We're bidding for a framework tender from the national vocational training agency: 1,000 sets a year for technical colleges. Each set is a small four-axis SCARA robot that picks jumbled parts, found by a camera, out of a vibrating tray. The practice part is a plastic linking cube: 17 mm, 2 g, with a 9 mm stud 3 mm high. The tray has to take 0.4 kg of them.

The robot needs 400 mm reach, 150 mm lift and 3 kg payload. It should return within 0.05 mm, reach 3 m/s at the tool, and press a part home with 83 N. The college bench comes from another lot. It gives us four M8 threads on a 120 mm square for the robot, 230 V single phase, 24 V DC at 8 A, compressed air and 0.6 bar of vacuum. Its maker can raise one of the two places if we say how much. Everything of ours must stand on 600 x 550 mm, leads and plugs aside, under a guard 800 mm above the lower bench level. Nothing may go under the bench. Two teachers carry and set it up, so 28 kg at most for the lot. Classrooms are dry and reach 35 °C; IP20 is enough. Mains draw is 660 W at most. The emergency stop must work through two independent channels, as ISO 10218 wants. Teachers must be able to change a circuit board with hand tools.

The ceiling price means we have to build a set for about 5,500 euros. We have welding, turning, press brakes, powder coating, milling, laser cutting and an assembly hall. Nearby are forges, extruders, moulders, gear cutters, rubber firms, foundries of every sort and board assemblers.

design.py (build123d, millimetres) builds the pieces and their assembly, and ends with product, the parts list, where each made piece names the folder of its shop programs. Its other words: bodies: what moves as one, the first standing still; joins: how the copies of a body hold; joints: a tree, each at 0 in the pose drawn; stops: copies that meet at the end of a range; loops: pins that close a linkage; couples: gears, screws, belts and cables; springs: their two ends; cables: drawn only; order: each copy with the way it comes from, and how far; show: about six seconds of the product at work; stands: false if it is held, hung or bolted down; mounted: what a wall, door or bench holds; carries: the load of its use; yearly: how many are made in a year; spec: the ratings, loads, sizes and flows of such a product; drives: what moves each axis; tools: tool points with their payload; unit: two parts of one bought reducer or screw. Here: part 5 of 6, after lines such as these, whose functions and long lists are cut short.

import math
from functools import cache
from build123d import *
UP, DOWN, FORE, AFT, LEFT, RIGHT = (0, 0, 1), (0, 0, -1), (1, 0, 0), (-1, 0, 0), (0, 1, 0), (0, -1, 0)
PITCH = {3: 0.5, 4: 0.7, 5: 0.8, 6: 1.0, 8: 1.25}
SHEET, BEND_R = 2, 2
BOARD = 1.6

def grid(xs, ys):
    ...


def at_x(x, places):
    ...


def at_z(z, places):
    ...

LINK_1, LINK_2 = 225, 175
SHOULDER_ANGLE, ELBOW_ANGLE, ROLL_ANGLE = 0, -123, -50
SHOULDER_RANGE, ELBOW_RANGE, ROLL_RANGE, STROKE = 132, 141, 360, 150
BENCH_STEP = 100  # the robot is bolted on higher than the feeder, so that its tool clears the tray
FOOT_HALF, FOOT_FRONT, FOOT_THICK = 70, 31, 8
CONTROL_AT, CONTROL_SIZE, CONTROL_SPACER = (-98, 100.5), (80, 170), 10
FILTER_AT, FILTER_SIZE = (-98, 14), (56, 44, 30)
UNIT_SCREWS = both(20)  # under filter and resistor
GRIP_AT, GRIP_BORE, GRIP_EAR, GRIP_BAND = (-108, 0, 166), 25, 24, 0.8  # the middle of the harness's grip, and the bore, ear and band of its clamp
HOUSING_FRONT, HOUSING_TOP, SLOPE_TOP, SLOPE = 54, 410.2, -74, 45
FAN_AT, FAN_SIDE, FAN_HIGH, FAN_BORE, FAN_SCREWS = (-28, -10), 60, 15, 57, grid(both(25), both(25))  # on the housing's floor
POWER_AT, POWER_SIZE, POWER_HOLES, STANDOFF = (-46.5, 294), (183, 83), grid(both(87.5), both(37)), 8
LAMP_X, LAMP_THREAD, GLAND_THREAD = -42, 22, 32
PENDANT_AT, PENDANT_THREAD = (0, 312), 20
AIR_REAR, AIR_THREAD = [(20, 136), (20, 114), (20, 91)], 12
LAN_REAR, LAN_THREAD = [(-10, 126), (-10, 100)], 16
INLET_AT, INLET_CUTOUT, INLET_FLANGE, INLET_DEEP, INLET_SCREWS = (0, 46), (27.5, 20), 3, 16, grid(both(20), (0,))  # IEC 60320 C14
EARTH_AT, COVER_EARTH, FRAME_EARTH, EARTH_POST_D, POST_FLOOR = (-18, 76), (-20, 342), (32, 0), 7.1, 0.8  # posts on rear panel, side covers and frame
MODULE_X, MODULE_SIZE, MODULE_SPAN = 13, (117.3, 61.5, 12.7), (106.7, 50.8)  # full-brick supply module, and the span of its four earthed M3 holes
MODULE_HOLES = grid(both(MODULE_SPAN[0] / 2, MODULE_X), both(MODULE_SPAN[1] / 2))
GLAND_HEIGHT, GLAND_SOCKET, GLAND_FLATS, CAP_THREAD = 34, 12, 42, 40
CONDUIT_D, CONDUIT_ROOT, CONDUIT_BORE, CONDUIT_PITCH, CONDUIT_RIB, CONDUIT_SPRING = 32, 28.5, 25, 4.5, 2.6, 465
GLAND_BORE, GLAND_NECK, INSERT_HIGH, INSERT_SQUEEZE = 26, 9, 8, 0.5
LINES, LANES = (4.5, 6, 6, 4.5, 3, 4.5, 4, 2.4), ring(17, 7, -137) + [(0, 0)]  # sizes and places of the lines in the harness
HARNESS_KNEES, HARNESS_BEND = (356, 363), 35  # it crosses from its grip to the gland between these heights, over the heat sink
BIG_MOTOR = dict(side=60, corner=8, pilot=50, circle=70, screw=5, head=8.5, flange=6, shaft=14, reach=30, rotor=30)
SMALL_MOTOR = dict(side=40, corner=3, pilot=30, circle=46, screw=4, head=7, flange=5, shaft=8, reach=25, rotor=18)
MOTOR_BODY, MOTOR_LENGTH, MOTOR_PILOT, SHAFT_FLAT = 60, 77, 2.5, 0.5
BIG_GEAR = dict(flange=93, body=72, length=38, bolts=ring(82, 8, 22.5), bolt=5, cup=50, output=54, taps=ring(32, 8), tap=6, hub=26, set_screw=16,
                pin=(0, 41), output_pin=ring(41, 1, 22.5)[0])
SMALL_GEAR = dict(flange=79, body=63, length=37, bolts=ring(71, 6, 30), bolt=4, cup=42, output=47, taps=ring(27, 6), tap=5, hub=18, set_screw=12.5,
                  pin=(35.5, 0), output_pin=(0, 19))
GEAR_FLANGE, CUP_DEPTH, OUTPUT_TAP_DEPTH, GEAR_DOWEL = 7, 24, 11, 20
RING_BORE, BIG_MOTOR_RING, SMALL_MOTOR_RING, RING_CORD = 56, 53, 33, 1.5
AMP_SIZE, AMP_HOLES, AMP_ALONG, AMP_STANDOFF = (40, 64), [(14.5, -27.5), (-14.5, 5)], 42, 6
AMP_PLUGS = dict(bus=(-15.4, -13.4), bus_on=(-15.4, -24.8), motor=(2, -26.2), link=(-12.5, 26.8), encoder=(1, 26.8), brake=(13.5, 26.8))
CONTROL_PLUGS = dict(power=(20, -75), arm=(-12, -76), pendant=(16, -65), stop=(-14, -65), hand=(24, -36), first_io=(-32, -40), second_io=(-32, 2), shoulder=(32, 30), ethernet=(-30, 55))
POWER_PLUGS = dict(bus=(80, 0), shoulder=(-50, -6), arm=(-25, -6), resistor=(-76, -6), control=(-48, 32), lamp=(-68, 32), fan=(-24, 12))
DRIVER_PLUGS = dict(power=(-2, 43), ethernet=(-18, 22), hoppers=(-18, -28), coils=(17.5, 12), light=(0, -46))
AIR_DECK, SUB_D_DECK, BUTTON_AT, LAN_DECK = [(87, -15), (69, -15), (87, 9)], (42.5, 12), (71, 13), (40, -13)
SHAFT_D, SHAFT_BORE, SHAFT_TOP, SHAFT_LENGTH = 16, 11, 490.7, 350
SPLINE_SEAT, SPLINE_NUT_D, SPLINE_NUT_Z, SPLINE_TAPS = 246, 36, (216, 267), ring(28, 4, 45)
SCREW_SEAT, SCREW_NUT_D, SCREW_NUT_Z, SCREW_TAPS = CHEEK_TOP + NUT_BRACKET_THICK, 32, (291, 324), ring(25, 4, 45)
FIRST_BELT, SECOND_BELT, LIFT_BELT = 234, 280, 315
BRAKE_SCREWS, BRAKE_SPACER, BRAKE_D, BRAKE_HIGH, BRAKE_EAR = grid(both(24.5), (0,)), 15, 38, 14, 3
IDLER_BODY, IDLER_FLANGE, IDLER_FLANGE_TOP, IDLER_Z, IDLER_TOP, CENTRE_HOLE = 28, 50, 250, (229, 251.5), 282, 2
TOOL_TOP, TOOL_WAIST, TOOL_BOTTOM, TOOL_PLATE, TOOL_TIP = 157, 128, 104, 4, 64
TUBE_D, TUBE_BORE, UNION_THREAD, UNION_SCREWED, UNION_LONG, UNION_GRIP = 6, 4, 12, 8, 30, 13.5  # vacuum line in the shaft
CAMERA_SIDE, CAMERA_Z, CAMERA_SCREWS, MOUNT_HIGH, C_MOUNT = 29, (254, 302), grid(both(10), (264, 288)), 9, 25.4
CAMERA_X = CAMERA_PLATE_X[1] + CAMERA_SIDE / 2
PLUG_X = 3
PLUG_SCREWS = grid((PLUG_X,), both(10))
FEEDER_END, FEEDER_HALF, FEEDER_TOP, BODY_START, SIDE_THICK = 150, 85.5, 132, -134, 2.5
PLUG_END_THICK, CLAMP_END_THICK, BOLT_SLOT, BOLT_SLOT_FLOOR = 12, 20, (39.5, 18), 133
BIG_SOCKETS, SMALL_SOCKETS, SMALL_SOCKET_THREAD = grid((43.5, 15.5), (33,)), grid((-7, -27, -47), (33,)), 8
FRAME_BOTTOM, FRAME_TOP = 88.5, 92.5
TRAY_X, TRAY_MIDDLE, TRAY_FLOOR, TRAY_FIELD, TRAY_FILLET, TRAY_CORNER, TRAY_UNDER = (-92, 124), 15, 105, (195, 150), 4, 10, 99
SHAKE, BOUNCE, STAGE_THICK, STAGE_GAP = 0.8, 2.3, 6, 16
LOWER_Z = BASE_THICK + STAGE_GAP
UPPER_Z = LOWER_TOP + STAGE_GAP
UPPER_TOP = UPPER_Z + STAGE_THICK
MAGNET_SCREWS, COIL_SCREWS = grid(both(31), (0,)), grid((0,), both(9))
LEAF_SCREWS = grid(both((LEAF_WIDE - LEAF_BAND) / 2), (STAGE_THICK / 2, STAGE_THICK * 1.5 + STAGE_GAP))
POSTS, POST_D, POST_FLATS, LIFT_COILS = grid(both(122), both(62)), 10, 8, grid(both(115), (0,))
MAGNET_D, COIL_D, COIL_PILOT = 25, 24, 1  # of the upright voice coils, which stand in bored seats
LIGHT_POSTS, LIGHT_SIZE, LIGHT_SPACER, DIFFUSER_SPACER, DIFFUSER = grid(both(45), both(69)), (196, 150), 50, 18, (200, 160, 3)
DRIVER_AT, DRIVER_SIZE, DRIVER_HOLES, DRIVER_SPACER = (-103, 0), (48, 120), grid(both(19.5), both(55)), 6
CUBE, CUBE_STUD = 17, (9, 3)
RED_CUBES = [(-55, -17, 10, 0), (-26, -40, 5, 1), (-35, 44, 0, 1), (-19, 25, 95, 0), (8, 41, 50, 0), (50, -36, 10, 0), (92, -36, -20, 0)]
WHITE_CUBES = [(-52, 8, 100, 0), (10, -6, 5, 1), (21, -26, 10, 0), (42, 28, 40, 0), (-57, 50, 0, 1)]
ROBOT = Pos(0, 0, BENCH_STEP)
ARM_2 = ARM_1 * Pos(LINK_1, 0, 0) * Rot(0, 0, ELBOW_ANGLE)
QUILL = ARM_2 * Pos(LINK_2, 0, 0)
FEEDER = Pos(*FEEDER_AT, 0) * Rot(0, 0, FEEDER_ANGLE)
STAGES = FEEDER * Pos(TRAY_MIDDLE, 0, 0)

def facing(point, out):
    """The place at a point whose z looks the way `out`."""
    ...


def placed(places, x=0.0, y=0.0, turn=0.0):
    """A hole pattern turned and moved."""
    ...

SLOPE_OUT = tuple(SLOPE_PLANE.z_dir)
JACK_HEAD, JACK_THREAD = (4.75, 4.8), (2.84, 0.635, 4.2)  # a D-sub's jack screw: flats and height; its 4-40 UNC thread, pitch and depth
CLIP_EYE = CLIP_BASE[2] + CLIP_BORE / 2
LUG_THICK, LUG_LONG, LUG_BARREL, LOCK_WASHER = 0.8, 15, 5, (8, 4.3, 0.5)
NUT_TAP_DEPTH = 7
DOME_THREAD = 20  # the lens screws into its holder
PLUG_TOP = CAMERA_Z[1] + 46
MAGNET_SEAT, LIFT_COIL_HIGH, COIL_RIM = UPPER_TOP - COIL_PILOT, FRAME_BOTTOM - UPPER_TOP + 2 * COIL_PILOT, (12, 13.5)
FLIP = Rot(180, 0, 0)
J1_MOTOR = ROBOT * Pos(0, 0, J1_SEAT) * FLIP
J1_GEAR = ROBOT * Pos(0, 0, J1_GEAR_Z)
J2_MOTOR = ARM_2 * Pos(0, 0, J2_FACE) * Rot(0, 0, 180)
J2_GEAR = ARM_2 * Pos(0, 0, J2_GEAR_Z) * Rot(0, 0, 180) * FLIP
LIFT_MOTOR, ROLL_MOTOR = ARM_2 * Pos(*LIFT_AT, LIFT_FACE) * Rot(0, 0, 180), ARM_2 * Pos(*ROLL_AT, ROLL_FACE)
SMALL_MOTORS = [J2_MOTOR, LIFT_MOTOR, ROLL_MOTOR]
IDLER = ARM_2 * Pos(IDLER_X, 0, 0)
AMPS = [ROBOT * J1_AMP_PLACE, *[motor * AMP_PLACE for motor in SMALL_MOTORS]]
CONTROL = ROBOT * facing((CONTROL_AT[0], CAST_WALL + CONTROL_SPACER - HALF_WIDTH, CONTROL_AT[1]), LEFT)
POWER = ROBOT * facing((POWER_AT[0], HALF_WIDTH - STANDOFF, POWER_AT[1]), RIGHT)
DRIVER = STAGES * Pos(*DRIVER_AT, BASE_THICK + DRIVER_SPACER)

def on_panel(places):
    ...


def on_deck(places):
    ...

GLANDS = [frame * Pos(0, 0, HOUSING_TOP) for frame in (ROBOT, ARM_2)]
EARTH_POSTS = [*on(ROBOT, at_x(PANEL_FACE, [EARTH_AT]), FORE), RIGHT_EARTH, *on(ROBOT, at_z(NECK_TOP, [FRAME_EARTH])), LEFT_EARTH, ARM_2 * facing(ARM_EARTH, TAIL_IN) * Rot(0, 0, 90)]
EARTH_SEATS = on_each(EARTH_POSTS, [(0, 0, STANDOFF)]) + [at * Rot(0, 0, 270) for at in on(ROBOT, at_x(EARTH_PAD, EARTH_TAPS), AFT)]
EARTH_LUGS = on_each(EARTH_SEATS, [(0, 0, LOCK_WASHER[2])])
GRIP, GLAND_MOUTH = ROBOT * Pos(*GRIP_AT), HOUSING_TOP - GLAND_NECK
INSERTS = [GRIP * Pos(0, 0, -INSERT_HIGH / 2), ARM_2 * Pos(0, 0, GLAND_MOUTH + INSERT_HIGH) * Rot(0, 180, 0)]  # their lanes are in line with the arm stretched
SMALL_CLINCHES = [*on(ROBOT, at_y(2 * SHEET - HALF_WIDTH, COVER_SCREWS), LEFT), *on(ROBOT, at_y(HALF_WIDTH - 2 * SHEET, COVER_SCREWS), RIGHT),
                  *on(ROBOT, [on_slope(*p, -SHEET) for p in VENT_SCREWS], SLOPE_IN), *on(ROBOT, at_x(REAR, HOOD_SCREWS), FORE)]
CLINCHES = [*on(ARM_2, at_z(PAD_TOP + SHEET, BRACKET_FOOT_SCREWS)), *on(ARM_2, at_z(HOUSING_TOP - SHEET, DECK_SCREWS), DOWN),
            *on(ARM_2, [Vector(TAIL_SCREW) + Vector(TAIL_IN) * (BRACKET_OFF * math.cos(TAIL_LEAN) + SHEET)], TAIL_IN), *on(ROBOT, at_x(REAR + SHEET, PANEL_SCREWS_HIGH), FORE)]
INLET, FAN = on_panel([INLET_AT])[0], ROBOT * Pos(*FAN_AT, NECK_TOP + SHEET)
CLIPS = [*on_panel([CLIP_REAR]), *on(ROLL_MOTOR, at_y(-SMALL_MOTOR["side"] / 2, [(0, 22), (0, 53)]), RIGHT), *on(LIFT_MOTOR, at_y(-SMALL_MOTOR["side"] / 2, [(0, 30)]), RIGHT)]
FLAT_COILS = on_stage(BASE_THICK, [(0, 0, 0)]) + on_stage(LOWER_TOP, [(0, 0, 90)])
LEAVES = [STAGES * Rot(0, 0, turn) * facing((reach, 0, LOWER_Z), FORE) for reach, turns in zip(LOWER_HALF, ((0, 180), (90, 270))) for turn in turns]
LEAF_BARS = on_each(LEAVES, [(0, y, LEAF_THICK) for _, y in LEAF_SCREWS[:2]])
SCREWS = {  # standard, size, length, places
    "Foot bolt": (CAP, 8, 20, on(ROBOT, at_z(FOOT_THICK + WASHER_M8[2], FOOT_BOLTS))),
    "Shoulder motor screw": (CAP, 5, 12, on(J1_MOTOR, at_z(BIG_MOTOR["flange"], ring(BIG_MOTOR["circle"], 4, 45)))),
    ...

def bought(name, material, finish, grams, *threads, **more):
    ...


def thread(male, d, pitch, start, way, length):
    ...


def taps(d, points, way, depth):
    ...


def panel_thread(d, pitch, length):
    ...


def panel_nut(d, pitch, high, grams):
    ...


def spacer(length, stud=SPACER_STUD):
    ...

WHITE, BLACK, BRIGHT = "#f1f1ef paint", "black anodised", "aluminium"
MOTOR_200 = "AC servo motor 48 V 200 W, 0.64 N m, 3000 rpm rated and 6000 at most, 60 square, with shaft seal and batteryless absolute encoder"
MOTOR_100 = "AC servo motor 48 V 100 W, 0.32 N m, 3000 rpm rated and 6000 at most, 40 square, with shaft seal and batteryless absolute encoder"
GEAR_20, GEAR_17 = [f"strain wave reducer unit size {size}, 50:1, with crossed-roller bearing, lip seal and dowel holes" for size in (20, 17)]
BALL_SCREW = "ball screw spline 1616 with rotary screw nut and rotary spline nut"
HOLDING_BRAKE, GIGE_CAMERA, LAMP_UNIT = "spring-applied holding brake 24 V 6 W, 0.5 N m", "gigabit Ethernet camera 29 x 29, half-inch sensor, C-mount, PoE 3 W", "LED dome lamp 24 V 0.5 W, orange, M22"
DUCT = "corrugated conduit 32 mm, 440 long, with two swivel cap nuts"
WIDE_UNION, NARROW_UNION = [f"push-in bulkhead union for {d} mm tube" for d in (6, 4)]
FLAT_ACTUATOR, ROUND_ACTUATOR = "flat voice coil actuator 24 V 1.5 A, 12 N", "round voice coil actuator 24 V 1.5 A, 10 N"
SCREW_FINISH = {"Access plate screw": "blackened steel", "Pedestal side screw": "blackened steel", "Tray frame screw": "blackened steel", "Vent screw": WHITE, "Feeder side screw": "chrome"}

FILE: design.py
BOUGHT = {
    "Shoulder motor": bought(MOTOR_200, "steel", "black paint", 620), "Shoulder rotor": bought(MOTOR_200, "steel", "steel", 220), "Shoulder encoder": bought(MOTOR_200, "plastic", "dark red plastic", 60),
    "Arm motor": bought(MOTOR_100, "steel", "black paint", 290), "Arm rotor": bought(MOTOR_100, "steel", "steel", 85), "Arm encoder": bought(MOTOR_100, "plastic", "dark red plastic", 35),
    "Shoulder circular spline": bought(GEAR_20, "steel", "blackened steel", 560),
    "Shoulder flexspline": bought(GEAR_20, "steel", "steel", 280, *taps(BIG_GEAR["tap"], at_z(BIG_GEAR["length"], BIG_GEAR["taps"]), DOWN, OUTPUT_TAP_DEPTH)),
    "Shoulder wave generator": bought(GEAR_20, "steel", "steel", 140, *taps(4, [(BIG_GEAR["hub"] / 2, 0, BIG_GEAR["set_screw"])], AFT, (BIG_GEAR["hub"] - BIG_MOTOR["shaft"]) / 2)),
    "Elbow circular spline": bought(GEAR_17, "steel", "blackened steel", 390),
    "Elbow flexspline": bought(GEAR_17, "steel", "steel", 200, *taps(SMALL_GEAR["tap"], at_z(SMALL_GEAR["length"], SMALL_GEAR["taps"]), DOWN, OUTPUT_TAP_DEPTH)),
    "Elbow wave generator": bought(GEAR_17, "steel", "steel", 90, *taps(4, [(SMALL_GEAR["hub"] / 2, 0, SMALL_GEAR["set_screw"])], AFT, (SMALL_GEAR["hub"] - SMALL_MOTOR["shaft"]) / 2)),
    "Shaft": bought(BALL_SCREW, "steel", "chrome", 275, thread(False, UNION_THREAD, 1, (0, 0, SHAFT_TOP), DOWN, UNION_SCREWED)),
    "Spline nut ring": bought(BALL_SCREW, "steel", "steel", 170), "Screw nut ring": bought(BALL_SCREW, "steel", "steel", 200),
    "Spline nut": bought(BALL_SCREW, "steel", "steel", 230, *taps(3, at_z(SPLINE_NUT_Z[1] - SPLINE_SEAT, SPLINE_TAPS), DOWN, NUT_TAP_DEPTH)),
    "Screw nut": bought(BALL_SCREW, "steel", "steel", 140, *taps(3, at_z(SCREW_NUT_Z[0] - SCREW_SEAT, SCREW_TAPS), UP, NUT_TAP_DEPTH)),
    "Brake": bought(HOLDING_BRAKE, "steel", "zinc steel", 95), "Brake disc": bought(HOLDING_BRAKE, "steel", "dark grey paint", 15),
    **{f"{name} belt": bought(f"toothed belt HTD 3M, {length} long, 9 wide", "rubber", "black rubber", 6) for name, length in (("First roll", FIRST_BELT), ("Lift", LIFT_BELT))},
    "Second roll belt": bought(f"toothed belt HTD 5M, {SECOND_BELT} long, 15 wide", "rubber", "black rubber", 16),
    "Bearing inner ring": {"bought": "BEARING 608"}, "Bearing outer ring": {"bought": "BEARING 608"},
    **{name: {"bought": f"ORING {bore}x{RING_CORD}", "material": "rubber NBR"} for name, bore in (("O-ring", RING_BORE), ("Shoulder motor O-ring", BIG_MOTOR_RING), ("Elbow motor O-ring", SMALL_MOTOR_RING))},
    "Earth lock washer": bought("serrated lock washer M4, DIN 6798", "steel", "zinc steel", 0.2), "Earth lug": bought("crimp ring terminal M4 for two wires of 1.5 mm2", "copper", "tin", 0.8),
    # Posts and standoffs clinch themselves into the bare sheet, which flows into a groove under their heads; head and groove are left out
    # Those that show outside are painted over with their cover. Every post's top is masked, so that its lug lies on bare metal.
    "Earth post": {"bought": f"STANDOFF M4x{STANDOFF}"}, "Standoff": {"bought": f"STANDOFF M3x{STANDOFF}", "finish": WHITE}, "Amplifier standoff": {"bought": f"STANDOFF M3x{AMP_STANDOFF}"},
    "Cover earth post": bought(f"blind self-clinching standoff M4 x {STANDOFF}", "steel", WHITE, 1.8, *taps(4, [(0, 0, STANDOFF)], DOWN, STANDOFF - POST_FLOOR)),

    "Supply module": bought("full-brick mains module TUNS700F48, 48 V 14.6 A, 70 W of loss", "aluminium", "aluminium", 190, *taps(3, at_z(MODULE_SIZE[2], MODULE_HOLES), DOWN, MODULE_SIZE[2])),
    "Heat sink": bought("extruded full-brick heat sink 117 x 61 x 35, 0.65 K/W at 1.5 m/s, on thermal grease", "aluminium", BLACK, 230),
    "Fan": bought("fan 60 x 60 x 15, 24 V 2.4 W, 35 m3/h, with tacho lead and M3 inserts", "PBT", "black plastic", 45, *taps(3, at_z(0, FAN_SCREWS), UP, 8)),
    "Vent mesh": bought("stainless wire mesh, 0.9 mm openings, cut to size with six holes", "stainless steel", "stainless steel", 12),
    "Cable clip": bought("self-adhesive cable clip, 5.5 mm", "PA6", "light grey plastic", 0.4),
    "Clinch nut M3": {"bought": "CLINCH M3"}, "Clinch nut M4": {"bought": "CLINCH M4"}, "Socket nut": {"bought": "ISO4032 M3"},
    "Dowel": {"bought": "ISO2338 4x12"}, "Gear dowel": {"bought": "ISO2338 4x20"}, "Camera dowel": {"bought": "ISO2338 4x8"}, "Leaf dowel": {"bought": "ISO2338 2x6"},
    "Foot washer": {"bought": "ISO7089 M8"}, "Post washer": {"bought": "ISO7089 M4"}, "Idler washer": {"bought": "ISO7089 M4"},
    "Bumper": bought("urethane buffer sleeve 21 x 7.5 for an M8 head", "TPU", "black rubber", 2),
    "Control spacer": spacer(CONTROL_SPACER, 0), "Brake spacer": spacer(BRAKE_SPACER), "Feeder board spacer": spacer(DRIVER_SPACER), "Backlight spacer": spacer(LIGHT_SPACER), "Diffuser spacer": spacer(DIFFUSER_SPACER),
    "Mains filter": bought("mains filter 250 V 10 A with fuse", "steel", "zinc steel", 140, *taps(4, at_z(0, grid(UNIT_SCREWS, (0,))), UP, 8)),
    "Braking resistor": bought("aluminium-clad braking resistor 10 ohm, 50 W rated, with thermal cut-out", "aluminium", "aluminium", 75, *taps(4, at_z(0, grid(UNIT_SCREWS, (0,))), UP, 8)),
    "Lamp holder": bought(LAMP_UNIT, "brass", "chrome", 25, panel_thread(LAMP_THREAD, 1, 12), thread(False, DOME_THREAD, 1, (0, 0, 8), DOWN, 6)),
    "Lamp dome": bought(LAMP_UNIT, "PC", "#f0502a plastic", 4, thread(True, DOME_THREAD, 1, (0, 0, 8), DOWN, 5)),
    "Pendant socket": bought("round teach pendant socket, 19 pins, M20", "brass", "#d9d2c0 plastic", 30, panel_thread(PENDANT_THREAD, 1, 10)),
    "Mains inlet": bought("IEC C14 mains inlet 250 V 10 A, rear flange", "PA6", "black plastic", 12),
    "Ethernet socket": bought("Ethernet panel socket M12 X-coded, M16 body", "brass", "nickel", 14, panel_thread(LAN_THREAD, 1.5, 9)),
    "Signal socket": bought("D-sub socket, shell size A, 15 pins", "steel", "#85877a steel", 9),
    "IO socket": bought("high-density D-sub socket, shell size A, 26 pins", "steel", "#85877a steel", 9),
    "Wide air fitting": bought(WIDE_UNION, "PBT", "black plastic", 10, panel_thread(AIR_THREAD, 1, 9)), "Blue release ring": bought(WIDE_UNION, "acetal", "#1f7fd6 plastic", 0.3),
    "Narrow air fitting": bought(NARROW_UNION, "PBT", "black plastic", 10, panel_thread(AIR_THREAD, 1, 9)), "White release ring": bought(NARROW_UNION, "acetal", "light grey plastic", 0.3),
    "Brake button": bought("push button M12, 24 V 2 A", "brass", "nickel", 10, panel_thread(AIR_THREAD, 1, 9)),
    "Gland": bought("conduit gland M32", "PA6", "black plastic", 20, panel_thread(GLAND_THREAD, 1.5, GLAND_NECK), thread(True, CAP_THREAD, 1.5, (0, 0, GLAND_SOCKET), UP, 10)),
    "Conduit": bought(DUCT, "PA6", "black plastic", 110), "Gland cap": bought(DUCT, "PA6", "black plastic", 16, thread(False, CAP_THREAD, 1.5, (0, 0, GLAND_SOCKET), UP, 11)),
    "Gland insert": bought("slit sealing insert M32 for eight lines", "rubber NBR", "black rubber", 4), "Harness clamp": bought("P-clip 25 x 9, DIN 3016", "steel", "zinc steel", 7),
    "Gland nut": panel_nut(GLAND_THREAD, 1.5, 5, 18), "Panel nut M22": panel_nut(LAMP_THREAD, 1, 4, 8), "Panel nut M20": panel_nut(PENDANT_THREAD, 1, 4, 6),
    "Panel nut M16": panel_nut(LAN_THREAD, 1.5, 3, 3), "Panel nut M12": panel_nut(AIR_THREAD, 1, 4, 2),
    "Camera": bought(GIGE_CAMERA, "zinc", "aluminium", 75, *taps(3, at_x(-CAMERA_SIDE / 2, CAMERA_SCREWS), FORE, 5), *taps(3, at_z(CAMERA_Z[1], PLUG_SCREWS), DOWN, 5),
                     thread(False, C_MOUNT, 0.794, (0, 0, CAMERA_Z[0] - MOUNT_HIGH), UP, MOUNT_HIGH - 2)),
    "Camera shell": bought(GIGE_CAMERA, "zinc", "black paint", 15),
    "Lens": bought("C-mount lens 6 mm", "aluminium", "black paint", 85, thread(True, C_MOUNT, 0.794, (0, 0, CAMERA_Z[0] - MOUNT_HIGH), UP, 4)),
    "Camera plug": bought("RJ45 plug with lock screws, on the camera's cable", "PVC", "black plastic", 15, *[thread(True, 3, PITCH[3], p, DOWN, 4) for p in at_z(CAMERA_Z[1], PLUG_SCREWS)]),
    "Suction cup": bought("bellows suction cup 6 mm", "silicone", "grey rubber", 0.5), "Vacuum tube": bought("polyurethane tube 6 x 4", "TPU", "blue rubber", 7),
    "Shaft union": bought("flush push-in union M12 x 1 for 6 mm tube", "brass", "nickel", 13, panel_thread(UNION_THREAD, 1, UNION_SCREWED)),
    "Keeper strip": bought("self-adhesive firm silicone foam strip 3.5 x 1.5, 150 kPa at 25%, with a slip film", "foam", "black rubber", 0.3),
    "Feeder socket": bought("panel socket M12, 24 V 12 A or Ethernet, M16 body", "brass", "nickel", 18, panel_thread(LAN_THREAD, 1.5, PLUG_END_THICK)),
    "Hopper socket": bought("panel socket M8, 4 pins", "brass", "nickel", 6, panel_thread(SMALL_SOCKET_THREAD, 1, PLUG_END_THICK)),
    "Flat magnet": bought(FLAT_ACTUATOR, "steel", "zinc steel", 150), "Flat coil": bought(FLAT_ACTUATOR, "copper", "copper", 45, *taps(3, at_z(STAGE_GAP, COIL_SCREWS), DOWN, 5)),
    "Round magnet": bought(ROUND_ACTUATOR, "steel", "zinc steel", 85, *taps(4, [(0, 0, 0)], UP, 8)), "Round coil": bought(ROUND_ACTUATOR, "copper", "copper", 25, *taps(4, [(0, 0, LIFT_COIL_HIGH)], DOWN, 7.5)),
    "Post sleeve": bought("spacer sleeve 10 x 4.3 x 20", "aluminium", "aluminium", 3.5),
    "Red cube": bought("linking cube 17 mm", "HDPE", "#dc143c plastic", 2, prop=True), "White cube": bought("linking cube 17 mm", "HDPE", "white plastic", 2, prop=True),
    **{name: {"bought": f"{standard} M{d}x{length}", "finish": SCREW_FINISH.get(name, "zinc steel")} for name, (standard, d, length, _) in SCREWS.items()},
    "Side cover screw": bought("countersunk screw M3 x 6 with cross recess", "steel", "zinc steel", 0.45, thread(True, 3, PITCH[3], (0, 0, -6), UP, 4.1)),
    # The plugs lock into these.
    "Socket screw": bought("D-sub jack screw, hexagon 4.75 x 4.8, 4-40 UNC inside, stud M3 x 6.4", "brass", "nickel", 0.9, panel_thread(3, PITCH[3], SCREWS["Socket screw"][2]),
                           thread(False, *JACK_THREAD[:2], (0, 0, JACK_HEAD[1]), DOWN, JACK_THREAD[2])),
    # It drags on the knob's thread, so that the knob turns by hand and doesn't shake loose.
    "Knob lock screw": bought("set screw M4 x 8 with nylon tip", "steel", "zinc steel", 0.6, panel_thread(4, PITCH[4], 8)),
}


def of(name, *numbers):
    """Copies of a piece by their numbers; of a screw, all of them if none is given."""
    return [f"{name}-{k}" for k in numbers or (range(1, len(SCREWS[name][3]) + 1) if name in SCREWS else [1])]


def each(*names):
    return [copy for name in names for copy in of(name)]


def upto(first, last):
    return range(first, last + 1)


def point(frame, *at):
    return [round(v, 3) for v in (frame * Pos(*at)).position]


def way_in(frame, way):
    return [round(v, 6) for v in (frame * Pos(*way)).position - frame.position]


def put(names, way=None, travel=0, frame=ROBOT):
    return {"put": [names] if isinstance(names, str) else names, **({"from": way_in(frame, way), "travel": travel} if way else {})}


def drive(name, *numbers):
    """The steps that drive screws, each along its own axis."""
    _, _, length, places = SCREWS[name]
    ways = {}
    for k in numbers or upto(1, len(places)):
        ways.setdefault(tuple(round(v, 5) + 0.0 for v in way_in(places[k - 1], UP)), []).append(f"{name}-{k}")
    return [{"put": names, "from": list(way), "travel": length + 2} for way, names in ways.items()]


def group(name, *steps):
    return {"group": name, "steps": list(steps)}


def motor_unit(k):
    return [*of("Arm motor", k), *of("Arm rotor", k), *of("Arm encoder", k)]


def clinched(name, *numbers):
    places = SMALL_CLINCHES if name == "Clinch nut M3" else CLINCHES
    return [put(f"{name}-{k}", UP, 3, places[k - 1]) for k in numbers]


EARTH_POST_COPIES = ["Earth post-1", "Cover earth post-1", "Earth post-2", "Cover earth post-2", "Earth post-3"]


def lugged(k):
    return [put(f"Earth lock washer-{k}", UP, 5, EARTH_SEATS[k - 1]), put(f"Earth lug-{k}", UP, 5, EARTH_SEATS[k - 1]), *drive("Earth screw", k)]


def earthed(k):
    return [put(EARTH_POST_COPIES[k - 1], DOWN, 10, EARTH_POSTS[k - 1]), *lugged(k)]


def amplified(k):
    """The bracket and amplifier of an arm motor."""
    motor, pair = SMALL_MOTORS[k - 1], (2 * k - 1, 2 * k)
    return [group(f"amplifier bracket {k}", put(f"Amplifier bracket-{k}"), put(of("Amplifier standoff", *pair), AFT, 8, motor)), put(f"@amplifier bracket {k}", FORE, 20, motor),
            *drive("Amplifier bracket screw", *pair), put(f"Amplifier board-{k + 1}", FORE, 20, motor), *drive("Amplifier screw", 2 * k + 1, 2 * k + 2)]


def leaf_dowels(*bars):
    """The dowels under these leaf bars."""
    return [copy for k in bars for copy in of("Leaf dowel", 2 * k - 1, 2 * k)]


def doweled(*bars):
    return [put(leaf_dowels(k), UP, 8, LEAF_BARS[k - 1]) for k in bars]


def sprung(k):
    leaf = LEAVES[k - 1]
    return [put(f"Leaf spring-{k}", UP, 10, leaf), put(of("Leaf bar", 2 * k - 1, 2 * k), UP, 10, leaf), *drive("Leaf screw", *upto(4 * k - 3, 4 * k))]


def flanged(pulley):
    return [put(of(pulley)), put(of(f"{pulley} flange"), DOWN, 5)]


ORDER = [
    put("Pedestal-1"), put("Gear dowel-1", UP, 30),
    *[put(f"Stop pad-{k}", way, 10) for k, way in ((1, RIGHT), (2, LEFT))],
    *[{"put": [name], "path": [[0, 0, 10], [-200, 0, 0]]} for name in ("Braking resistor-1", "Mains filter-1")], *drive("Floor screw"), *lugged(6), *lugged(7),
    group("shoulder drive", put("Shoulder flange-1"), put("Shoulder motor O-ring-1", DOWN, 5), put(each("Shoulder motor", "Shoulder rotor", "Shoulder encoder"), DOWN, 50), *drive("Shoulder motor screw"),
          put("Shoulder wave generator-1", UP, 40), *drive("Shoulder cam screw"), put("O-ring-1", UP, 40), put(each("Shoulder circular spline", "Shoulder flexspline"), UP, 40)),
    put("@shoulder drive", UP, 130), *drive("Shoulder gear screw"),
    group("controller", put("Control board-1"), put(of("Control spacer", *upto(1, 5)), RIGHT, 10), *drive("Control board screw")),
    {"put": ["@controller"], "path": [[0, 10, 0], [-120, 0, 0]]}, *drive("Pedestal side screw"),
    group("access plate", put("Access plate-1"), put(of("Standoff", 1, 2), RIGHT, 12), put("Amplifier board-1", LEFT, 10), *drive("Amplifier screw", 1, 2)),
    put("@access plate", RIGHT, 40), *drive("Access plate screw"),
    group("arm 1", put("Arm 1-1"), put("Dowel-3", DOWN, 30), put("Dowel-4", UP, 15), *drive("Stop bolt")), put("@arm 1", UP, 70), *drive("Shoulder output screw"), put("Arm cap-1", UP, 10), *drive("Cap screw"),
    group("arm 2", put("Chassis-1"), *drive("Bumper screw"), put(of("Bumper", 1, 2), DOWN, 10), put([*of("Dowel", 1, 2), "Gear dowel-2"], UP, 15), put(of("Camera dowel", 1, 2), DOWN, 10),
          put(each("Elbow circular spline", "Elbow flexspline"), UP, 60), put("O-ring-2", UP, 20),
          group("elbow drive", put("Elbow flange-1"), put("Elbow motor O-ring-1", UP, 5), put(motor_unit(1), UP, 50), *drive("Elbow motor screw"), put("Elbow wave generator-1", DOWN, 40), *drive("Elbow cam screw")),
          put("@elbow drive", UP, 90), *drive("Elbow gear screw"), *amplified(1),
          put(each("Spline nut ring", "Spline nut"), UP, 100), *drive("Spline nut screw"), put("Spline pulley-1", UP, 50), *drive("Spline pulley screw"),
          # No press force passes the balls: the shaft goes into the lower bearing against a tube on its inner ring, and that bearing into the housing by its outer ring.
          # The upper bearing is pressed by both rings at once, with the shaft's head and the housing on a stepped anvil
          group("idler", put("Idler housing-1"), group("idler shaft", put("Idler shaft-1"), put(["Bearing inner ring-1", "Bearing outer ring-1"], UP, 60)), put("@idler shaft", DOWN, 60),
                put(["Bearing inner ring-2", "Bearing outer ring-2"], UP, 40), put("Idler pulley-1", UP, 40), *drive("Idler pulley screw"),
                group("idler pinion", *flanged("Idler pinion")), put("@idler pinion", UP, 25), *drive("Small pulley screw", 2)),
          put("@idler", UP, 90),
          group("roll drive", put("Motor plate-2"), put(motor_unit(3), UP, 40), *drive("Belt motor screw", 3, 4), *amplified(3),
                put(of("Cable clip", 2, 3), RIGHT, 10, ARM_2),
                group("roll pinion", *flanged("Small pulley")), put("@roll pinion", DOWN, 30), *drive("Small pulley screw", 1)),
          put("@roll drive", UP, 120),
          # The belts are endless: each is looped over its pulleys by hand and tensioned before its idler or motor plate is screwed down
          {"put": ["First roll belt-1"], "in_place": "threaded"}, {"put": ["Second roll belt-1"], "in_place": "threaded"},
          put(of("Idler washer", *upto(1, 4)), DOWN, 10), *drive("Idler housing screw"), *drive("Motor plate screw", 3, 4),
          group("lift drive", put("Motor plate-1"), put(motor_unit(2), UP, 40), *drive("Belt motor screw", 1, 2), *amplified(2),
                put("Cable clip-4", LEFT, 10, ARM_2),
                group("lift pinion", *flanged("Lift pulley")), put("@lift pinion", DOWN, 35), *drive("Lift pulley screw"),
                {"put": ["Lift belt-1"], "in_place": "threaded"}, put(of("Brake spacer", 1, 2), DOWN, 30), put(each("Brake", "Brake disc"), DOWN, 20), *drive("Brake screw")),
          group("nut bracket", put("Nut bracket-1"), put(each("Screw nut ring", "Screw nut"), UP, 30), *drive("Screw nut screw"), put("Screw pulley-1", DOWN, 20), *drive("Screw pulley screw")),
          put("@lift drive", UP, 130), put("@nut bracket", UP, 60), *drive("Nut bracket screw"), *drive("Motor plate screw", 1, 2),
          put("Shaft-1", DOWN, 290),  # its top pushes the maker's sleeves, which keep the balls in, out of both nuts; the screw nut is turned to draw it up
          group("harness bracket", put("Harness bracket-1"), *clinched("Clinch nut M4", *upto(1, 7)), *earthed(5), put("Gland-2", UP, 15), put("Gland nut-2", DOWN, 12), put("Gland insert-2", UP, 35),
                *[put([f"Wide air fitting-{k}", f"Blue release ring-{k}"], UP, 15) for k in (3, 4)], put(["Narrow air fitting-2", "White release ring-2"], UP, 15), put("Brake button-1", UP, 15), put(of("Panel nut M12", 3, 4, 6, 7), DOWN, 16),
                put("Ethernet socket-3", UP, 15), put("Panel nut M16-3", DOWN, 12), put("Signal socket-2", UP, 15), *drive("Socket screw", 7, 8), put(of("Socket nut", 7, 8), DOWN, 10)),
          put("@harness bracket", UP, 180), *drive("Harness bracket screw"),
          # The harness is plugged in here. Its other end has only its crimped contacts so far, and passes the cover's window
          group("arm cover", put("Arm cover-1"), put("Turret sleeve-1", DOWN, 150)), put("@arm cover", UP, 260), *drive("Skirt screw"), *drive("Deck screw"),
          put("Stop collar-1", UP, 15), put("Stop collar-2", DOWN, 30), *drive("Collar screw"),
          group("tool", put("Tool adapter-1"), put("Tool body-1", DOWN, 10), put("Tool plate-1", DOWN, 10), *drive("Tool screw"), put("Suction stem-1", DOWN, 20), put("Suction cup-1", DOWN, 10),
                put("Vacuum tube-1", UP, 60)),
          put("@tool", DOWN, 340), *drive("Tool set screw"), put("Shaft union-1", UP, 35)),
    put("@arm 2", UP, 100), *drive("Elbow output screw"),
    group("upper frame", put("Upper frame-1"), *clinched("Clinch nut M3", *upto(1, 6)), *earthed(3), put(each("Lamp holder", "Lamp dome"), UP, 30), put("Gland-1", UP, 15),
          *[{"put": [nut], "path": [[0, 0, -70], [0, -90, 0]]} for nut in ("Panel nut M22-1", "Gland nut-1")], put("Fan-1", RIGHT, 90), *drive("Fan screw")),
    put("@upper frame", UP, 60), *drive("Frame screw"),
    # The harness is drawn through the conduit into the open base, where it gets its slit insert and its plugs' housings. It is clamped with the arm stretched
    put(["Conduit-1", *of("Gland cap", 1, 2)], UP, 30), group("harness grip", put("Gland insert-1"), put("Harness clamp-1", UP, 12)), put("@harness grip", AFT, 70), *drive("Harness clamp screw"),
    group("right cover", put("Right cover-1"), *clinched("Clinch nut M4", 8, 9), *earthed(2), put(of("Standoff", *upto(3, 6)), RIGHT, 12),
          group("supply", put("Conversion board-1"), put("Supply module-1", LEFT, 15), *drive("Heat sink foot screw"), put("Heat sink-1", LEFT, 15), *drive("Heat sink screw")),
          put("@supply", LEFT, 20), *drive("Power board screw", *upto(1, 4))),
    group("left cover", put("Left cover-1"), *clinched("Clinch nut M4", 10, 11), *earthed(4), put(of("Standoff", *upto(7, 10)), LEFT, 12), put("Power board-1", RIGHT, 20), *drive("Power board screw", *upto(5, 8))),
    # Each cover and the rear panel is plugged in while it stands off, on the slack of its leads
    put("@right cover", RIGHT, 55), put("@left cover", LEFT, 60), *drive("Side cover screw"),
    group("rear panel", put("Rear panel-1"), *clinched("Clinch nut M3", *upto(7, 12)), put("Mains inlet-1", FORE, 20), *drive("Inlet screw"), put(of("Socket nut", 9, 10), FORE, 10),
          put(["Signal socket-1", *of("IO socket", 1, 2)], AFT, 15), *drive("Socket screw", *upto(1, 6)), put(of("Socket nut", *upto(1, 6)), FORE, 10),
          put(["Pendant socket-1", "Cable clip-1", *of("Ethernet socket", 1, 2)], AFT, 15),
          *[put([f"Wide air fitting-{k}", f"Blue release ring-{k}"], AFT, 15) for k in (1, 2)], put(["Narrow air fitting-1", "White release ring-1"], AFT, 15),
          put(["Panel nut M20-1", *of("Panel nut M16", 1, 2), *of("Panel nut M12", 1, 2, 5)], FORE, 12), *earthed(1)),
    put("@rear panel", AFT, 40), *drive("Rear panel screw"), put("Inlet hood-1", AFT, 25), *drive("Hood screw"),
    put("Vent mesh-1", SLOPE_OUT, 10), put("Vent panel-1", SLOPE_OUT, 10), *drive("Vent screw"),
    group("camera", put("Camera plate-1"), put(each("Camera", "Camera shell"), FORE, 10, QUILL), *drive("Camera screw"), put("Lens-1", DOWN, 10), put("Camera plug-1", UP, 10)),
    group("camera upright", put("Camera upright-1"), put(of("Camera dowel", 3, 4), DOWN, 10), put(of("Camera dowel", 5, 6), FORE, 10, QUILL)),
    put("Camera foot-1", DOWN, 40), *drive("Camera foot screw", 1, 2), put("@camera upright", UP, 10), *drive("Camera foot screw", 3, 4), put("@camera", FORE, 20, QUILL), *drive("Camera plate screw"),
    put(of("Foot washer", *upto(1, 4)), UP, 10), *drive("Foot bolt"),
    group("feeder", put("Feeder base-1"), put(["Flat magnet-1", "Flat coil-1"], UP, 20), *drive("Flat magnet screw", 1, 2),
          group("lower stage", put("Lower stage-1"), *doweled(1, 3, 5, 7)), put("@lower stage", UP, 20), *drive("Flat coil screw", 1, 2),
          *[step for k in (1, 2) for step in (group(f"hanger {k}", put(f"Leaf hanger-{k}"), *doweled(2 * k)), put(f"@hanger {k}", UP, 30))], *drive("Hanger screw"), *sprung(1), *sprung(2),
          put(["Flat magnet-2", "Flat coil-2"], UP, 30), *drive("Flat magnet screw", 3, 4),
          put(of("Feeder board spacer", *upto(1, 4)), UP, 10), put("Feeder board-1", UP, 40), *drive("Feeder board screw"),
          group("tray frame", put("Tray frame-1"), put(of("Tray post", *upto(1, 4)), DOWN, 10), *[put([f"Round magnet-{k}", f"Round coil-{k}"], DOWN, 10) for k in (1, 2)], *drive("Tray frame screw"),
                put("Clamp block-1", UP, 10), *drive("Clamp block screw"), *drive("Blanking screw")),
          # Two setting pins hold the frame over the stage, and so the coils within 0.1 of their magnets' middles, until the blades' screws are tight; then they are drawn
          group("upper stage", put("Upper stage-1"), *doweled(6, 8), put(of("Bounce blade", *upto(1, 4)), UP, 10), put(of("Root plate", *upto(1, 4)), UP, 10), put("@tray frame", UP, 50), *drive("Round magnet screw"),
                put(of("Root block", *upto(1, 4)), DOWN, 10), *drive("Upper root screw"), put(of("Post sleeve", *upto(1, 4)), DOWN, 10), put(of("Bounce blade", *upto(5, 8)), DOWN, 10),
                put(of("Root plate", *upto(5, 8)), DOWN, 10), *drive("Lower root screw"), put(of("Post washer", *upto(1, 4)), DOWN, 10), *drive("Post screw")),
          put("@upper stage", UP, 60), *drive("Flat coil screw", 3, 4), *sprung(3), *sprung(4),
          put("Plug end-1", AFT, 20, FEEDER), put("Clamp end-1", FORE, 25, FEEDER), *drive("End block screw"), *drive("Feeder earth screw"),
          put([*of("Feeder socket", 1, 2), *of("Hopper socket", 1, 2, 3)], AFT, 16, FEEDER),
          put(of("Backlight spacer", *upto(1, 4)), UP, 90), {"put": ["Backlight board-1"], "path": [[0, 0, 3], way_in(FEEDER, (0, -170, 0))]}, put(of("Diffuser spacer", *upto(1, 4)), UP, 35),
          put("Diffuser-1", RIGHT, 175, FEEDER), *drive("Diffuser screw"), put("Feeder side-1", RIGHT, 10, FEEDER), put("Feeder side-2", LEFT, 10, FEEDER), *drive("Feeder side screw"),
          group("keeper", put("Keeper-1"), put("Keeper strip-1", DOWN, 5)), put("@keeper", UP, 10), *drive("Keeper screw"),
          group("tray", put("Tray-1"), put("Tray catch-1", FORE, 10, FEEDER), *drive("Catch screw")), put("@tray", RIGHT, 180, FEEDER), put("Clamp knob-1", UP, 15), *drive("Knob lock screw")),
    put("@feeder", RIGHT, 200, FEEDER),
    put(of("Red cube", *upto(1, len(RED_CUBES))) + of("White cube", *upto(1, len(WHITE_CUBES))), UP, 30),
]
CUBES = ORDER[-1]["put"]

BODIES = {
    "base": ["Pedestal-1"],
    "shoulder rotor": each("Shoulder rotor", "Shoulder wave generator", "Shoulder cam screw"),
    "arm 1": [*each("Arm 1", "Arm cap", "Cap screw", "Stop bolt", "Shoulder flexspline", "Shoulder output screw", "Elbow flexspline", "Elbow output screw"), *of("Dowel", 3, 4)],
    "conduit": ["Conduit-1"],
    "arm 2": [*each("Chassis", "Arm cover", "Turret sleeve", "Harness bracket", "Elbow flange", "Elbow motor O-ring", "Elbow circular spline", "Brake", "Idler housing", "Nut bracket", "Spline nut ring", "Screw nut ring", "Brake button",
                    "First roll belt", "Second roll belt", "Lift belt", "Camera foot", "Camera upright", "Camera plate", "Camera", "Camera shell", "Lens", "Camera plug",
                    "Elbow motor screw", "Elbow gear screw", "Bumper screw", "Spline nut screw", "Screw nut screw", "Nut bracket screw", "Idler housing screw", "Belt motor screw", "Amplifier bracket screw", "Motor plate screw",
                    "Brake screw", "Harness bracket screw", "Skirt screw", "Deck screw", "Camera foot screw", "Camera plate screw", "Camera screw"),
              *[copy for name in ("Bumper", "Dowel", "Motor plate", "Brake spacer", "Bearing outer ring") for copy in of(name, 1, 2)], *of("Clinch nut M4", *upto(1, 7)),
              *of("Arm motor", 1, 2, 3), *of("Arm encoder", 1, 2, 3), *of("Amplifier board", 2, 3, 4), *of("Amplifier screw", *upto(3, 8)), "O-ring-2", "Gland-2", "Gland cap-2", "Gland nut-2", "Gland insert-2",
              *of("Wide air fitting", 3, 4), *of("Blue release ring", 3, 4), "Narrow air fitting-2", "White release ring-2", *of("Panel nut M12", 3, 4, 6, 7),
              "Ethernet socket-3", "Panel nut M16-3", "Signal socket-2", *of("Socket screw", 7, 8), *of("Socket nut", 7, 8), "Gear dowel-2", *of("Camera dowel", *upto(1, 6)), *of("Cable clip", 2, 3, 4),
              *of("Amplifier bracket", 1, 2, 3), *of("Amplifier standoff", *upto(1, 6)), *of("Idler washer", *upto(1, 4)), "Earth post-3", "Earth lock washer-5", "Earth lug-5", "Earth screw-5"],
    "elbow rotor": each("Arm rotor", "Elbow wave generator", "Elbow cam screw"),
    "lift rotor": ["Arm rotor-2", *each("Lift pulley", "Lift pulley flange", "Lift pulley screw", "Brake disc")],
    "roll rotor": ["Arm rotor-3", "Small pulley-1", "Small pulley screw-1", "Small pulley flange-1"],
    "idler": [*each("Idler shaft", "Idler pulley", "Idler pulley screw", "Idler pinion", "Idler pinion flange"), "Small pulley screw-2", *of("Bearing inner ring", 1, 2)],
    "screw nut": each("Screw nut", "Screw pulley", "Screw pulley screw"),
    "spline nut": each("Spline nut", "Spline pulley", "Spline pulley screw"),
    "shaft": [*each("Shaft", "Collar screw", "Tool adapter", "Tool body", "Tool plate", "Suction stem", "Suction cup", "Vacuum tube", "Shaft union", "Tool screw", "Tool set screw"), *of("Stop collar", 1, 2)],
    "lower stage": ["Lower stage-1", "Flat coil-1", *of("Flat coil screw", 1, 2), "Flat magnet-2", *of("Flat magnet screw", 3, 4), *of("Leaf spring", 3, 4),
                    *of("Leaf bar", 1, 3, 5, 7), *leaf_dowels(1, 3, 5, 7), *of("Leaf screw", 1, 2, 5, 6, 9, 10, 13, 14)],
    "upper stage": [*each("Upper stage", "Upper root screw", "Lower root screw", "Round magnet screw"), "Flat coil-2", *of("Flat coil screw", 3, 4), *of("Round magnet", 1, 2), *of("Root block", *upto(1, 4)),
                    *of("Bounce blade", *upto(1, 8)), *of("Root plate", *upto(1, 8)), *of("Leaf bar", 6, 8), *leaf_dowels(6, 8), *of("Leaf screw", 11, 12, 15, 16)],
    "tray": [*each("Tray frame", "Keeper", "Keeper strip", "Tray", "Tray catch", "Clamp block", "Clamp knob", "Post screw", "Tray frame screw", "Keeper screw", "Clamp block screw", "Blanking screw", "Knob lock screw", "Catch screw"),
             *[copy for name in ("Tray post", "Post sleeve", "Post washer") for copy in of(name, *upto(1, 4))], *of("Round coil", 1, 2), *CUBES],
}
JOINS = [
    *[[f"Stop pad-{k}", "Pedestal-1", "glue"] for k in (1, 2)],
    *[[f"Standoff-{k}", sheet, "press"] for sheet, numbers in (("Access plate-1", (1, 2)), ("Right cover-1", upto(3, 6)), ("Left cover-1", upto(7, 10))) for k in numbers],
    *[[dowel, holder, "press"] for holder, dowels in (("Chassis-1", [*of("Dowel", 1, 2), "Gear dowel-2", *of("Camera dowel", 1, 2)]), ("Arm 1-1", of("Dowel", 3, 4)), ("Pedestal-1", ["Gear dowel-1"]),
                                                      ("Camera upright-1", of("Camera dowel", *upto(3, 6))), ("Lower stage-1", leaf_dowels(1, 3, 5, 7)), ("Upper stage-1", leaf_dowels(6, 8)),
                                                      ("Leaf hanger-1", leaf_dowels(2)), ("Leaf hanger-2", leaf_dowels(4))) for dowel in dowels],
    *[[f"Amplifier standoff-{k}", f"Amplifier bracket-{(k + 1) // 2}", "press"] for k in upto(1, 6)], ["Supply module-1", "Conversion board-1", "solder"],
    *[[f"Bumper-{k}", f"Bumper screw-{k}", "press"] for k in (1, 2)],
    *[[f"Cable clip-{k}", holder, "glue"] for k, holder in enumerate(("Rear panel-1", "Arm motor-3", "Arm motor-3", "Arm motor-2"), 1)],
    *[[f"{pulley} flange-1", f"{pulley}-1", "press"] for pulley in ("Small pulley", "Idler pinion", "Lift pulley")],
    *[[f"Clinch nut M4-{k}", sheet, "press"] for sheet, numbers in (("Harness bracket-1", upto(1, 7)), ("Right cover-1", (8, 9)), ("Left cover-1", (10, 11))) for k in numbers],
    *[[f"Clinch nut M3-{k}", sheet, "press"] for sheet, numbers in (("Upper frame-1", upto(1, 6)), ("Rear panel-1", upto(7, 12))) for k in numbers],
    *[[post, sheet, "press"] for post, sheet in zip(EARTH_POST_COPIES, each("Rear panel", "Right cover", "Upper frame", "Left cover", "Harness bracket"))],
    ["Gland insert-1", "Harness clamp-1", "clamp"], ["Gland insert-2", "Gland-2", "press"], ["Turret sleeve-1", "Arm cover-1", "glue"], ["Keeper strip-1", "Keeper-1", "glue"],
    ["Vacuum tube-1", "Suction stem-1", "press"], ["Vacuum tube-1", "Shaft union-1", "press"],  # the union's collet grips the tube
    *[[f"Bearing {side} ring-{k}", holder, "press"] for side, holder in (("inner", "Idler shaft-1"), ("outer", "Idler housing-1")) for k in (1, 2)],
    *[[f"Stop collar-{k}", "Shaft-1", "clamp"] for k in (1, 2)], ["Suction cup-1", "Suction stem-1", "press"],
    *[[cube, "Tray-1", "rests"] for cube in CUBES],
]


def hinge(name, carrier, moves, at, reach=None, pose=0):
    return {"name": name, "type": "hinge", "on": carrier, "moves": moves, "at": at, "axis": list(UP), **({"range": [-reach - pose, reach - pose]} if reach else {})}


def shaker(name, carrier, moves, way, z, reach):
    return {"name": name, "type": "slide", "on": carrier, "moves": moves, "at": point(STAGES, 0, 0, z), "axis": way_in(FEEDER, way), "range": [-reach, reach]}


# The ranges are the controller's; the stop bolts meet their pads some 3 degrees beyond them, the upper collar meets the screw nut 6.7 beyond.
STRETCHED = {"elbow": -ELBOW_ANGLE}
JOINTS = [
    {**hinge("shoulder", "base", "arm 1", point(J1_GEAR, 0, 0, CUP_DEPTH + 5), SHOULDER_RANGE, SHOULDER_ANGLE), "after": STRETCHED},
    hinge("elbow", "arm 1", "arm 2", point(J2_GEAR, 0, 0, CUP_DEPTH + 5), ELBOW_RANGE, ELBOW_ANGLE),
    hinge("roll", "arm 2", "spline nut", point(QUILL, 0, 0, SPLINE_SEAT - 5), ROLL_RANGE, ROLL_ANGLE),
    {"name": "lift", "type": "slide", "on": "spline nut", "moves": "shaft", "at": point(QUILL, 0, 0, SPLINE_SEAT), "axis": list(UP), "range": [-STROKE, 0], "after": STRETCHED},
    hinge("conduit swivel", "base", "conduit", point(GLANDS[0], 0, 0, GLAND_HEIGHT - 10)),
    hinge("shoulder motor", "base", "shoulder rotor", point(J1_MOTOR, 0, 0, 5)), hinge("elbow motor", "arm 2", "elbow rotor", point(J2_MOTOR, 0, 0, 5)),
    hinge("screw nut", "arm 2", "screw nut", point(QUILL, 0, 0, SCREW_SEAT - 5)), hinge("lift motor", "arm 2", "lift rotor", point(LIFT_MOTOR, 0, 0, 5)),
    hinge("idler", "arm 2", "idler", point(IDLER, 0, 0, sum(IDLER_Z) / 2)), hinge("roll motor", "arm 2", "roll rotor", point(ROLL_MOTOR, 0, 0, 5)),
    shaker("tray along", "base", "lower stage", FORE, LOWER_Z - 5, SHAKE), shaker("tray across", "lower stage", "upper stage", LEFT, UPPER_Z - 5, SHAKE),
    shaker("tray bounce", "upper stage", "tray", UP, UPPER_TOP, BOUNCE),
]
LEAF_ENDS = [y for _, y in LEAF_SCREWS[:2]]
PICK = BENCH_STEP + TOOL_TIP - TRAY_FLOOR - CUBE - CUBE_STUD[1] - 0.2


# ======== Cables

BEND = 3.5  # least radius, in diameters
SIGNAL_PLUG, LATCHED_PLUG, RIBBON_PLUG, BUS_PLUG, MOTOR_PLUG, POWER_PLUG, MAINS_PLUG, EARTH_TAB = 5.7, 8.5, 9.1, 10.1, 10.8, 11.1, 22.2, 10.1  # heights
FRAMES = {"base": ROBOT, "arm 2": ARM_2, "feeder": FEEDER}


def mark(body, frame, at, way):
    return [body, point(frame, *at), way_in(frame, tuple(way))]


def run(d, zone, start, end, leads, corners=()):
    """From one terminal to another: straight out of each, and round the corners between. A terminal's z looks the way its cable leaves."""
    frame, body = FRAMES[zone], "base" if zone == "feeder" else zone
    ends = [frame.inverse() * at for at in (start, end)]
    first, last = [(at * Pos(0, 0, lead)).position for at, lead in zip(ends, leads)]
    path = [ends[0].position, first, *map(Vector, corners), last, ends[1].position]
    ways = [(b - a).normalized() for a, b in zip(path, path[1:])]
    marks = [(path[0], ways[0])]
    for corner, before, after in zip(path[1:], ways, ways[1:]):
        angle, r = before.get_angle(after), BEND * d
        if angle > 1:
            axis, steps = Axis((0, 0, 0), before.cross(after)), math.ceil(angle / 31)
            spoke = before.cross(axis.direction) * r
            centre = corner - before * r * math.tan(math.radians(angle / 2)) - spoke
            marks += [(centre + spoke.rotate(axis, angle * k / steps), before.rotate(axis, angle * k / steps)) for k in range(steps + 1)]
    return [mark(body, frame, at, way) for at, way in [*marks, (path[-1], ways[-1])]]


def wire(d, colour, *route, ends_on=None):
    through = run(d, *route)
    if ends_on:
        through[-1][0] = ends_on
    return {"d": d, "finish": f"{colour} rubber", "through": through}


def harness_way():
    """The middle of the harness where it is free to twist: from the grip in the pedestal, through gland and conduit, to the insert in arm 2."""
    (x, _, z), (low, high), r = GRIP_AT, HARNESS_KNEES, LINK_1 / 2
    with BuildLine(Plane.XZ) as way:
        FilletPolyline((x, z + INSERT_HIGH / 2), (x, low), (0, high), (0, CONDUIT_SPRING), radius=HARNESS_BEND)
        ThreePointArc((0, CONDUIT_SPRING), (r, CONDUIT_SPRING + r), (LINK_1, CONDUIT_SPRING))
        Line((LINK_1, CONDUIT_SPRING), (LINK_1, GLAND_MOUTH + INSERT_HIGH))
    return way.wire()


HARNESS, HARNESS_STATIONS = harness_way(), 48


def arm_line(lane, colour, start, in_base, end, in_arm):
    """It lies untwisted with the arm stretched, and twists evenly between its two grips; its arch is carried by the conduit."""
    d, (u, v), free = LINES[lane], LANES[lane], []
    for share in (k / HARNESS_STATIONS for k in range(HARNESS_STATIONS)):
        at, way, (x, y) = HARNESS.position_at(share), HARNESS.tangent_at(share), *placed([(u, v)], turn=-ELBOW_ANGLE * share)
        if not GLAND_MOUTH < at.Z < CONDUIT_SPRING:
            free.append(mark("base" if at.Z < CONDUIT_SPRING else "conduit", ROBOT, at + Vector(LEFT).cross(way) * x + Vector(LEFT) * y, way))
    under_grip, under_gland = INSERTS[0] * facing((u, v, 0), DOWN), INSERTS[1] * Pos(u, v, INSERT_HIGH)
    free.append(mark("arm 2", INSERTS[1], (u, v, 0), UP))
    return {"d": d, "finish": f"{colour} rubber", "through": run(d, "base", start, under_grip, *in_base) + free + run(d, "arm 2", under_gland, end, *in_arm)}


def plug(board, at, high, along=0.0, across=0.0):
    return board * Pos(at[0] + along, at[1] + across, BOARD + high)

def amp_plug(k, name, off=0.0):
    x, y = AMP_PLUGS[name]
    return plug(AMPS[k], (x, y), MOTOR_PLUG if name == "motor" else BUS_PLUG) if y < 0 else AMPS[k] * facing((x + off, y + 3.8, BOARD + 2.6), LEFT)


def control_plug(name):
    return plug(CONTROL, CONTROL_PLUGS[name], dict(hand=RIBBON_PLUG, first_io=RIBBON_PLUG, second_io=RIBBON_PLUG, power=LATCHED_PLUG).get(name, SIGNAL_PLUG))


def power_board_plug(name, along=0.0):
    return plug(POWER, POWER_PLUGS[name], dict(control=LATCHED_PLUG, lamp=SIGNAL_PLUG, fan=SIGNAL_PLUG, resistor=POWER_PLUG).get(name, BUS_PLUG), along)


def feeder_plug(name, along=0.0, across=0.0):
    return plug(DRIVER, DRIVER_PLUGS[name], dict(power=POWER_PLUG, coils=LATCHED_PLUG).get(name, SIGNAL_PLUG), along, across)


def motor_socket(k):
    return [J1_MOTOR, *SMALL_MOTORS][k] * facing((-(SMALL_MOTOR if k else BIG_MOTOR)["side"] / 2 - 5, 0, MOTOR_BODY - 9), AFT)


def encoder_socket(k):
    return [J1_MOTOR, *SMALL_MOTORS][k] * facing((-(SMALL_MOTOR if k else BIG_MOTOR)["side"] / 2 - 3, 0, MOTOR_BODY + 8.5), AFT)


def back_of(place, deep, x=0.0, y=0.0):
    return place * Pos(x, y, -deep) * FLIP


def top_of(at, size, x, y=0.0):
    return ROBOT * Pos(at[0] + x, at[1] + y, FOOT_THICK + size[2])


def lug(k, off=0.0):
    return EARTH_LUGS[k] * facing((off, -LUG_LONG, LUG_BARREL / 2 + 0.2), RIGHT)


def feeder_socket(k, off=0.0):
    y, z = (BIG_SOCKETS + SMALL_SOCKETS)[k]
    return FEEDER * facing((BODY_START + PLUG_END_THICK, y + off, z), FORE)


def inlet_tab(x, y):
    return back_of(INLET, SHEET + INLET_DEEP, x, y)


def clipped(k, *alongs):
    """Corners on the line through a cable clip of arm 2."""
    return [(ARM_2.inverse() * CLIPS[k - 1] * Pos(along, 0, CLIP_EYE)).position for along in alongs]


def coil_pin(k, row):
    return feeder_plug("coils", 3 * (row - 0.5), 3 * (k - 1.5))


def flat_coil_lead(k, x, way):
    return FLAT_COILS[k] * facing((x, 18 * way[1], 11), way)


def coil_lead(k, turn):
    return STAGES * Pos(*LIFT_COILS[k], FRAME_BOTTOM - 5) * Rot(0, 0, turn) * facing((COIL_D / 2, 0, 0), FORE)


PENDANT, BUTTON_PLACE = *on_panel([PENDANT_AT]), *on_deck([BUTTON_AT])
CAMERA_CABLE = [((LINK_2 + CAMERA_X + PLUG_X, 0, PLUG_TOP), UP), ((262, -3, 391), (-0.42, -0.13, 0.9)), ((225, -12, 435), (-0.8, -0.2, 0.56)), ((170, -24, 462), (-0.95, -0.14, 0.28)),
                ((113, -28, 472), AFT), ((66, -21, 459), (-0.8, 0.18, -0.57)), ((*LAN_DECK, HOUSING_TOP + 5), DOWN)]

# Rails
#   Mains 100 to 240 V, 660 VA: inlet, fused filter, conversion board (T8A, varistor, X and Y capacitors). Earth runs from the inlet to a terminal of
#     its own on the rear panel, the pedestal, the left cover, the upper frame and the right cover, and on to the conversion board, where it takes
#     the module's base plate, the heat sink and 0 V. The filter's case and arm 2, which carries 48 V at most, hang on the pedestal's second terminal.
#   48 V, 14.6 A from the supply module, whose 70 W of loss lift the fan-blown heat sink by 46 K and its base plate by 50 K at most. An ideal diode
#     keeps what braking adds to the bus away from the module. The planner shares 500 W among the axes, so peak torque and top speed
#     don't come together. Fuses: shoulder 10 A, arm 10 A, braking resistor 3 A. Over 55 V, braking energy goes to the resistor, 300 W at the
#     peak; a chopper that sticks blows its fuse. Bus and motor plugs bear 15 A, 30 A peak.
#     Bus wires are 1.5 mm2 (0.75 from motor to motor); motor wires are 0.75 mm2 at the shoulder and 0.5 mm2 in arm 2.
#   24 V, 3 A from the power board: control board, lamp and, each behind a fuse that resets itself, fan, pendant, the stop channels, the three sockets
#     of inputs and outputs, and the two links, which feed the amplifiers' logic and the brake.
#   Feeder: 24 V, 8 A from outside, on its own socket, behind a T8A fuse on its board. Backlight and hoppers get 0.5 A each, through a fuse that
#     resets itself and a switch that limits the current.
# Stop
#   Two channels, each with test pulses of its own, run through the stop socket, the pendant and the guard to two force-guided relays in series,
#     whose opening contacts the control board reads before each start. The relays close through 47 ohm, which charge the amplifiers.
#   A stop needs no processor. Either channel takes the bus away and loads it with 0.75 ohm, into which the motors generate: from top speed,
#     with 3 kg, the shoulder stands in some 40 degrees. The lift's brake closes as the bus falls under 32 V.
# Drivers
#   Amplifier 1 (access plate): shoulder motor, 6 A, 16 A peak. Amplifiers 2, 3 and 4 (on their motors): elbow, lift and roll, 3 A, 9 A peak.
#   Each amplifier reads its encoder and supplies it from a 5 V, 2 A converter; amplifier 3 releases the brake, as does the button on the deck.
#     Without 24 V the brake holds. The encoder's plug has five pins, the link's four and the brake's three, so that their leads can't be swapped.
#   The control board speaks RS-485 to the amplifiers, reads the fan's speed, and serves the stop, input and output sockets, the pendant and the
#     lower Ethernet socket. The camera is powered over Ethernet, through the upper socket.
#     Each rear socket of inputs and outputs has 18 lines on 26 pins; the stop socket has 8 on 15, and the deck's 13 on 15.
#   The feeder board's four bridges drive the voice coils, 1.5 A each, 2.9 A peak, 6 A together at most; it switches the backlight and two hoppers, and reads a trigger.
# Air
#   Three tubes run from the rear panel to the deck. Vacuum, switched by the user's valve on an output, goes from there by the user's 6 mm hose to
#     the union in the shaft's top, and down the tube in the shaft to the cup. Hose, valve, mains cord, pendant and stop button are plugged in on site
# Harness
#   Its eight lines are gripped down in the pedestal and in the gland of arm 2, 780 apart, and run loose through the gland on the housing. They are
#     torsion cable for +-360 degrees a metre: with shoulder and elbow at their far ends they twist by 273 degrees, 350 a metre, and take up 1 of
#     length from the bends over the heat sink.
# The leads to the side covers, the access plate and the rear panel are long enough for these to stand 60 off.
# A cable of several cores is one line, and the plugs at its ends are left out
CABLES = [
    {"d": 6.5, "finish": "#3cbfc6 rubber", "through": [mark("arm 2", ARM_2, at, Vector(way).normalized()) for at, way in CAMERA_CABLE]},
    wire(2, "brown", "base", inlet_tab(7, -2), top_of(FILTER_AT, FILTER_SIZE, -21, -5), (9, 46), [(-94, 8, 67)]),  # live
    wire(2, "blue", "base", inlet_tab(-7, -2), top_of(FILTER_AT, FILTER_SIZE, -21, -11), (32, 37), [(-101, -2, 70)]),  # neutral
    wire(2.4, "green", "base", inlet_tab(0, 4), lug(0, 1.2), (16, 6), [(-125, -16, 48)]),  # earth
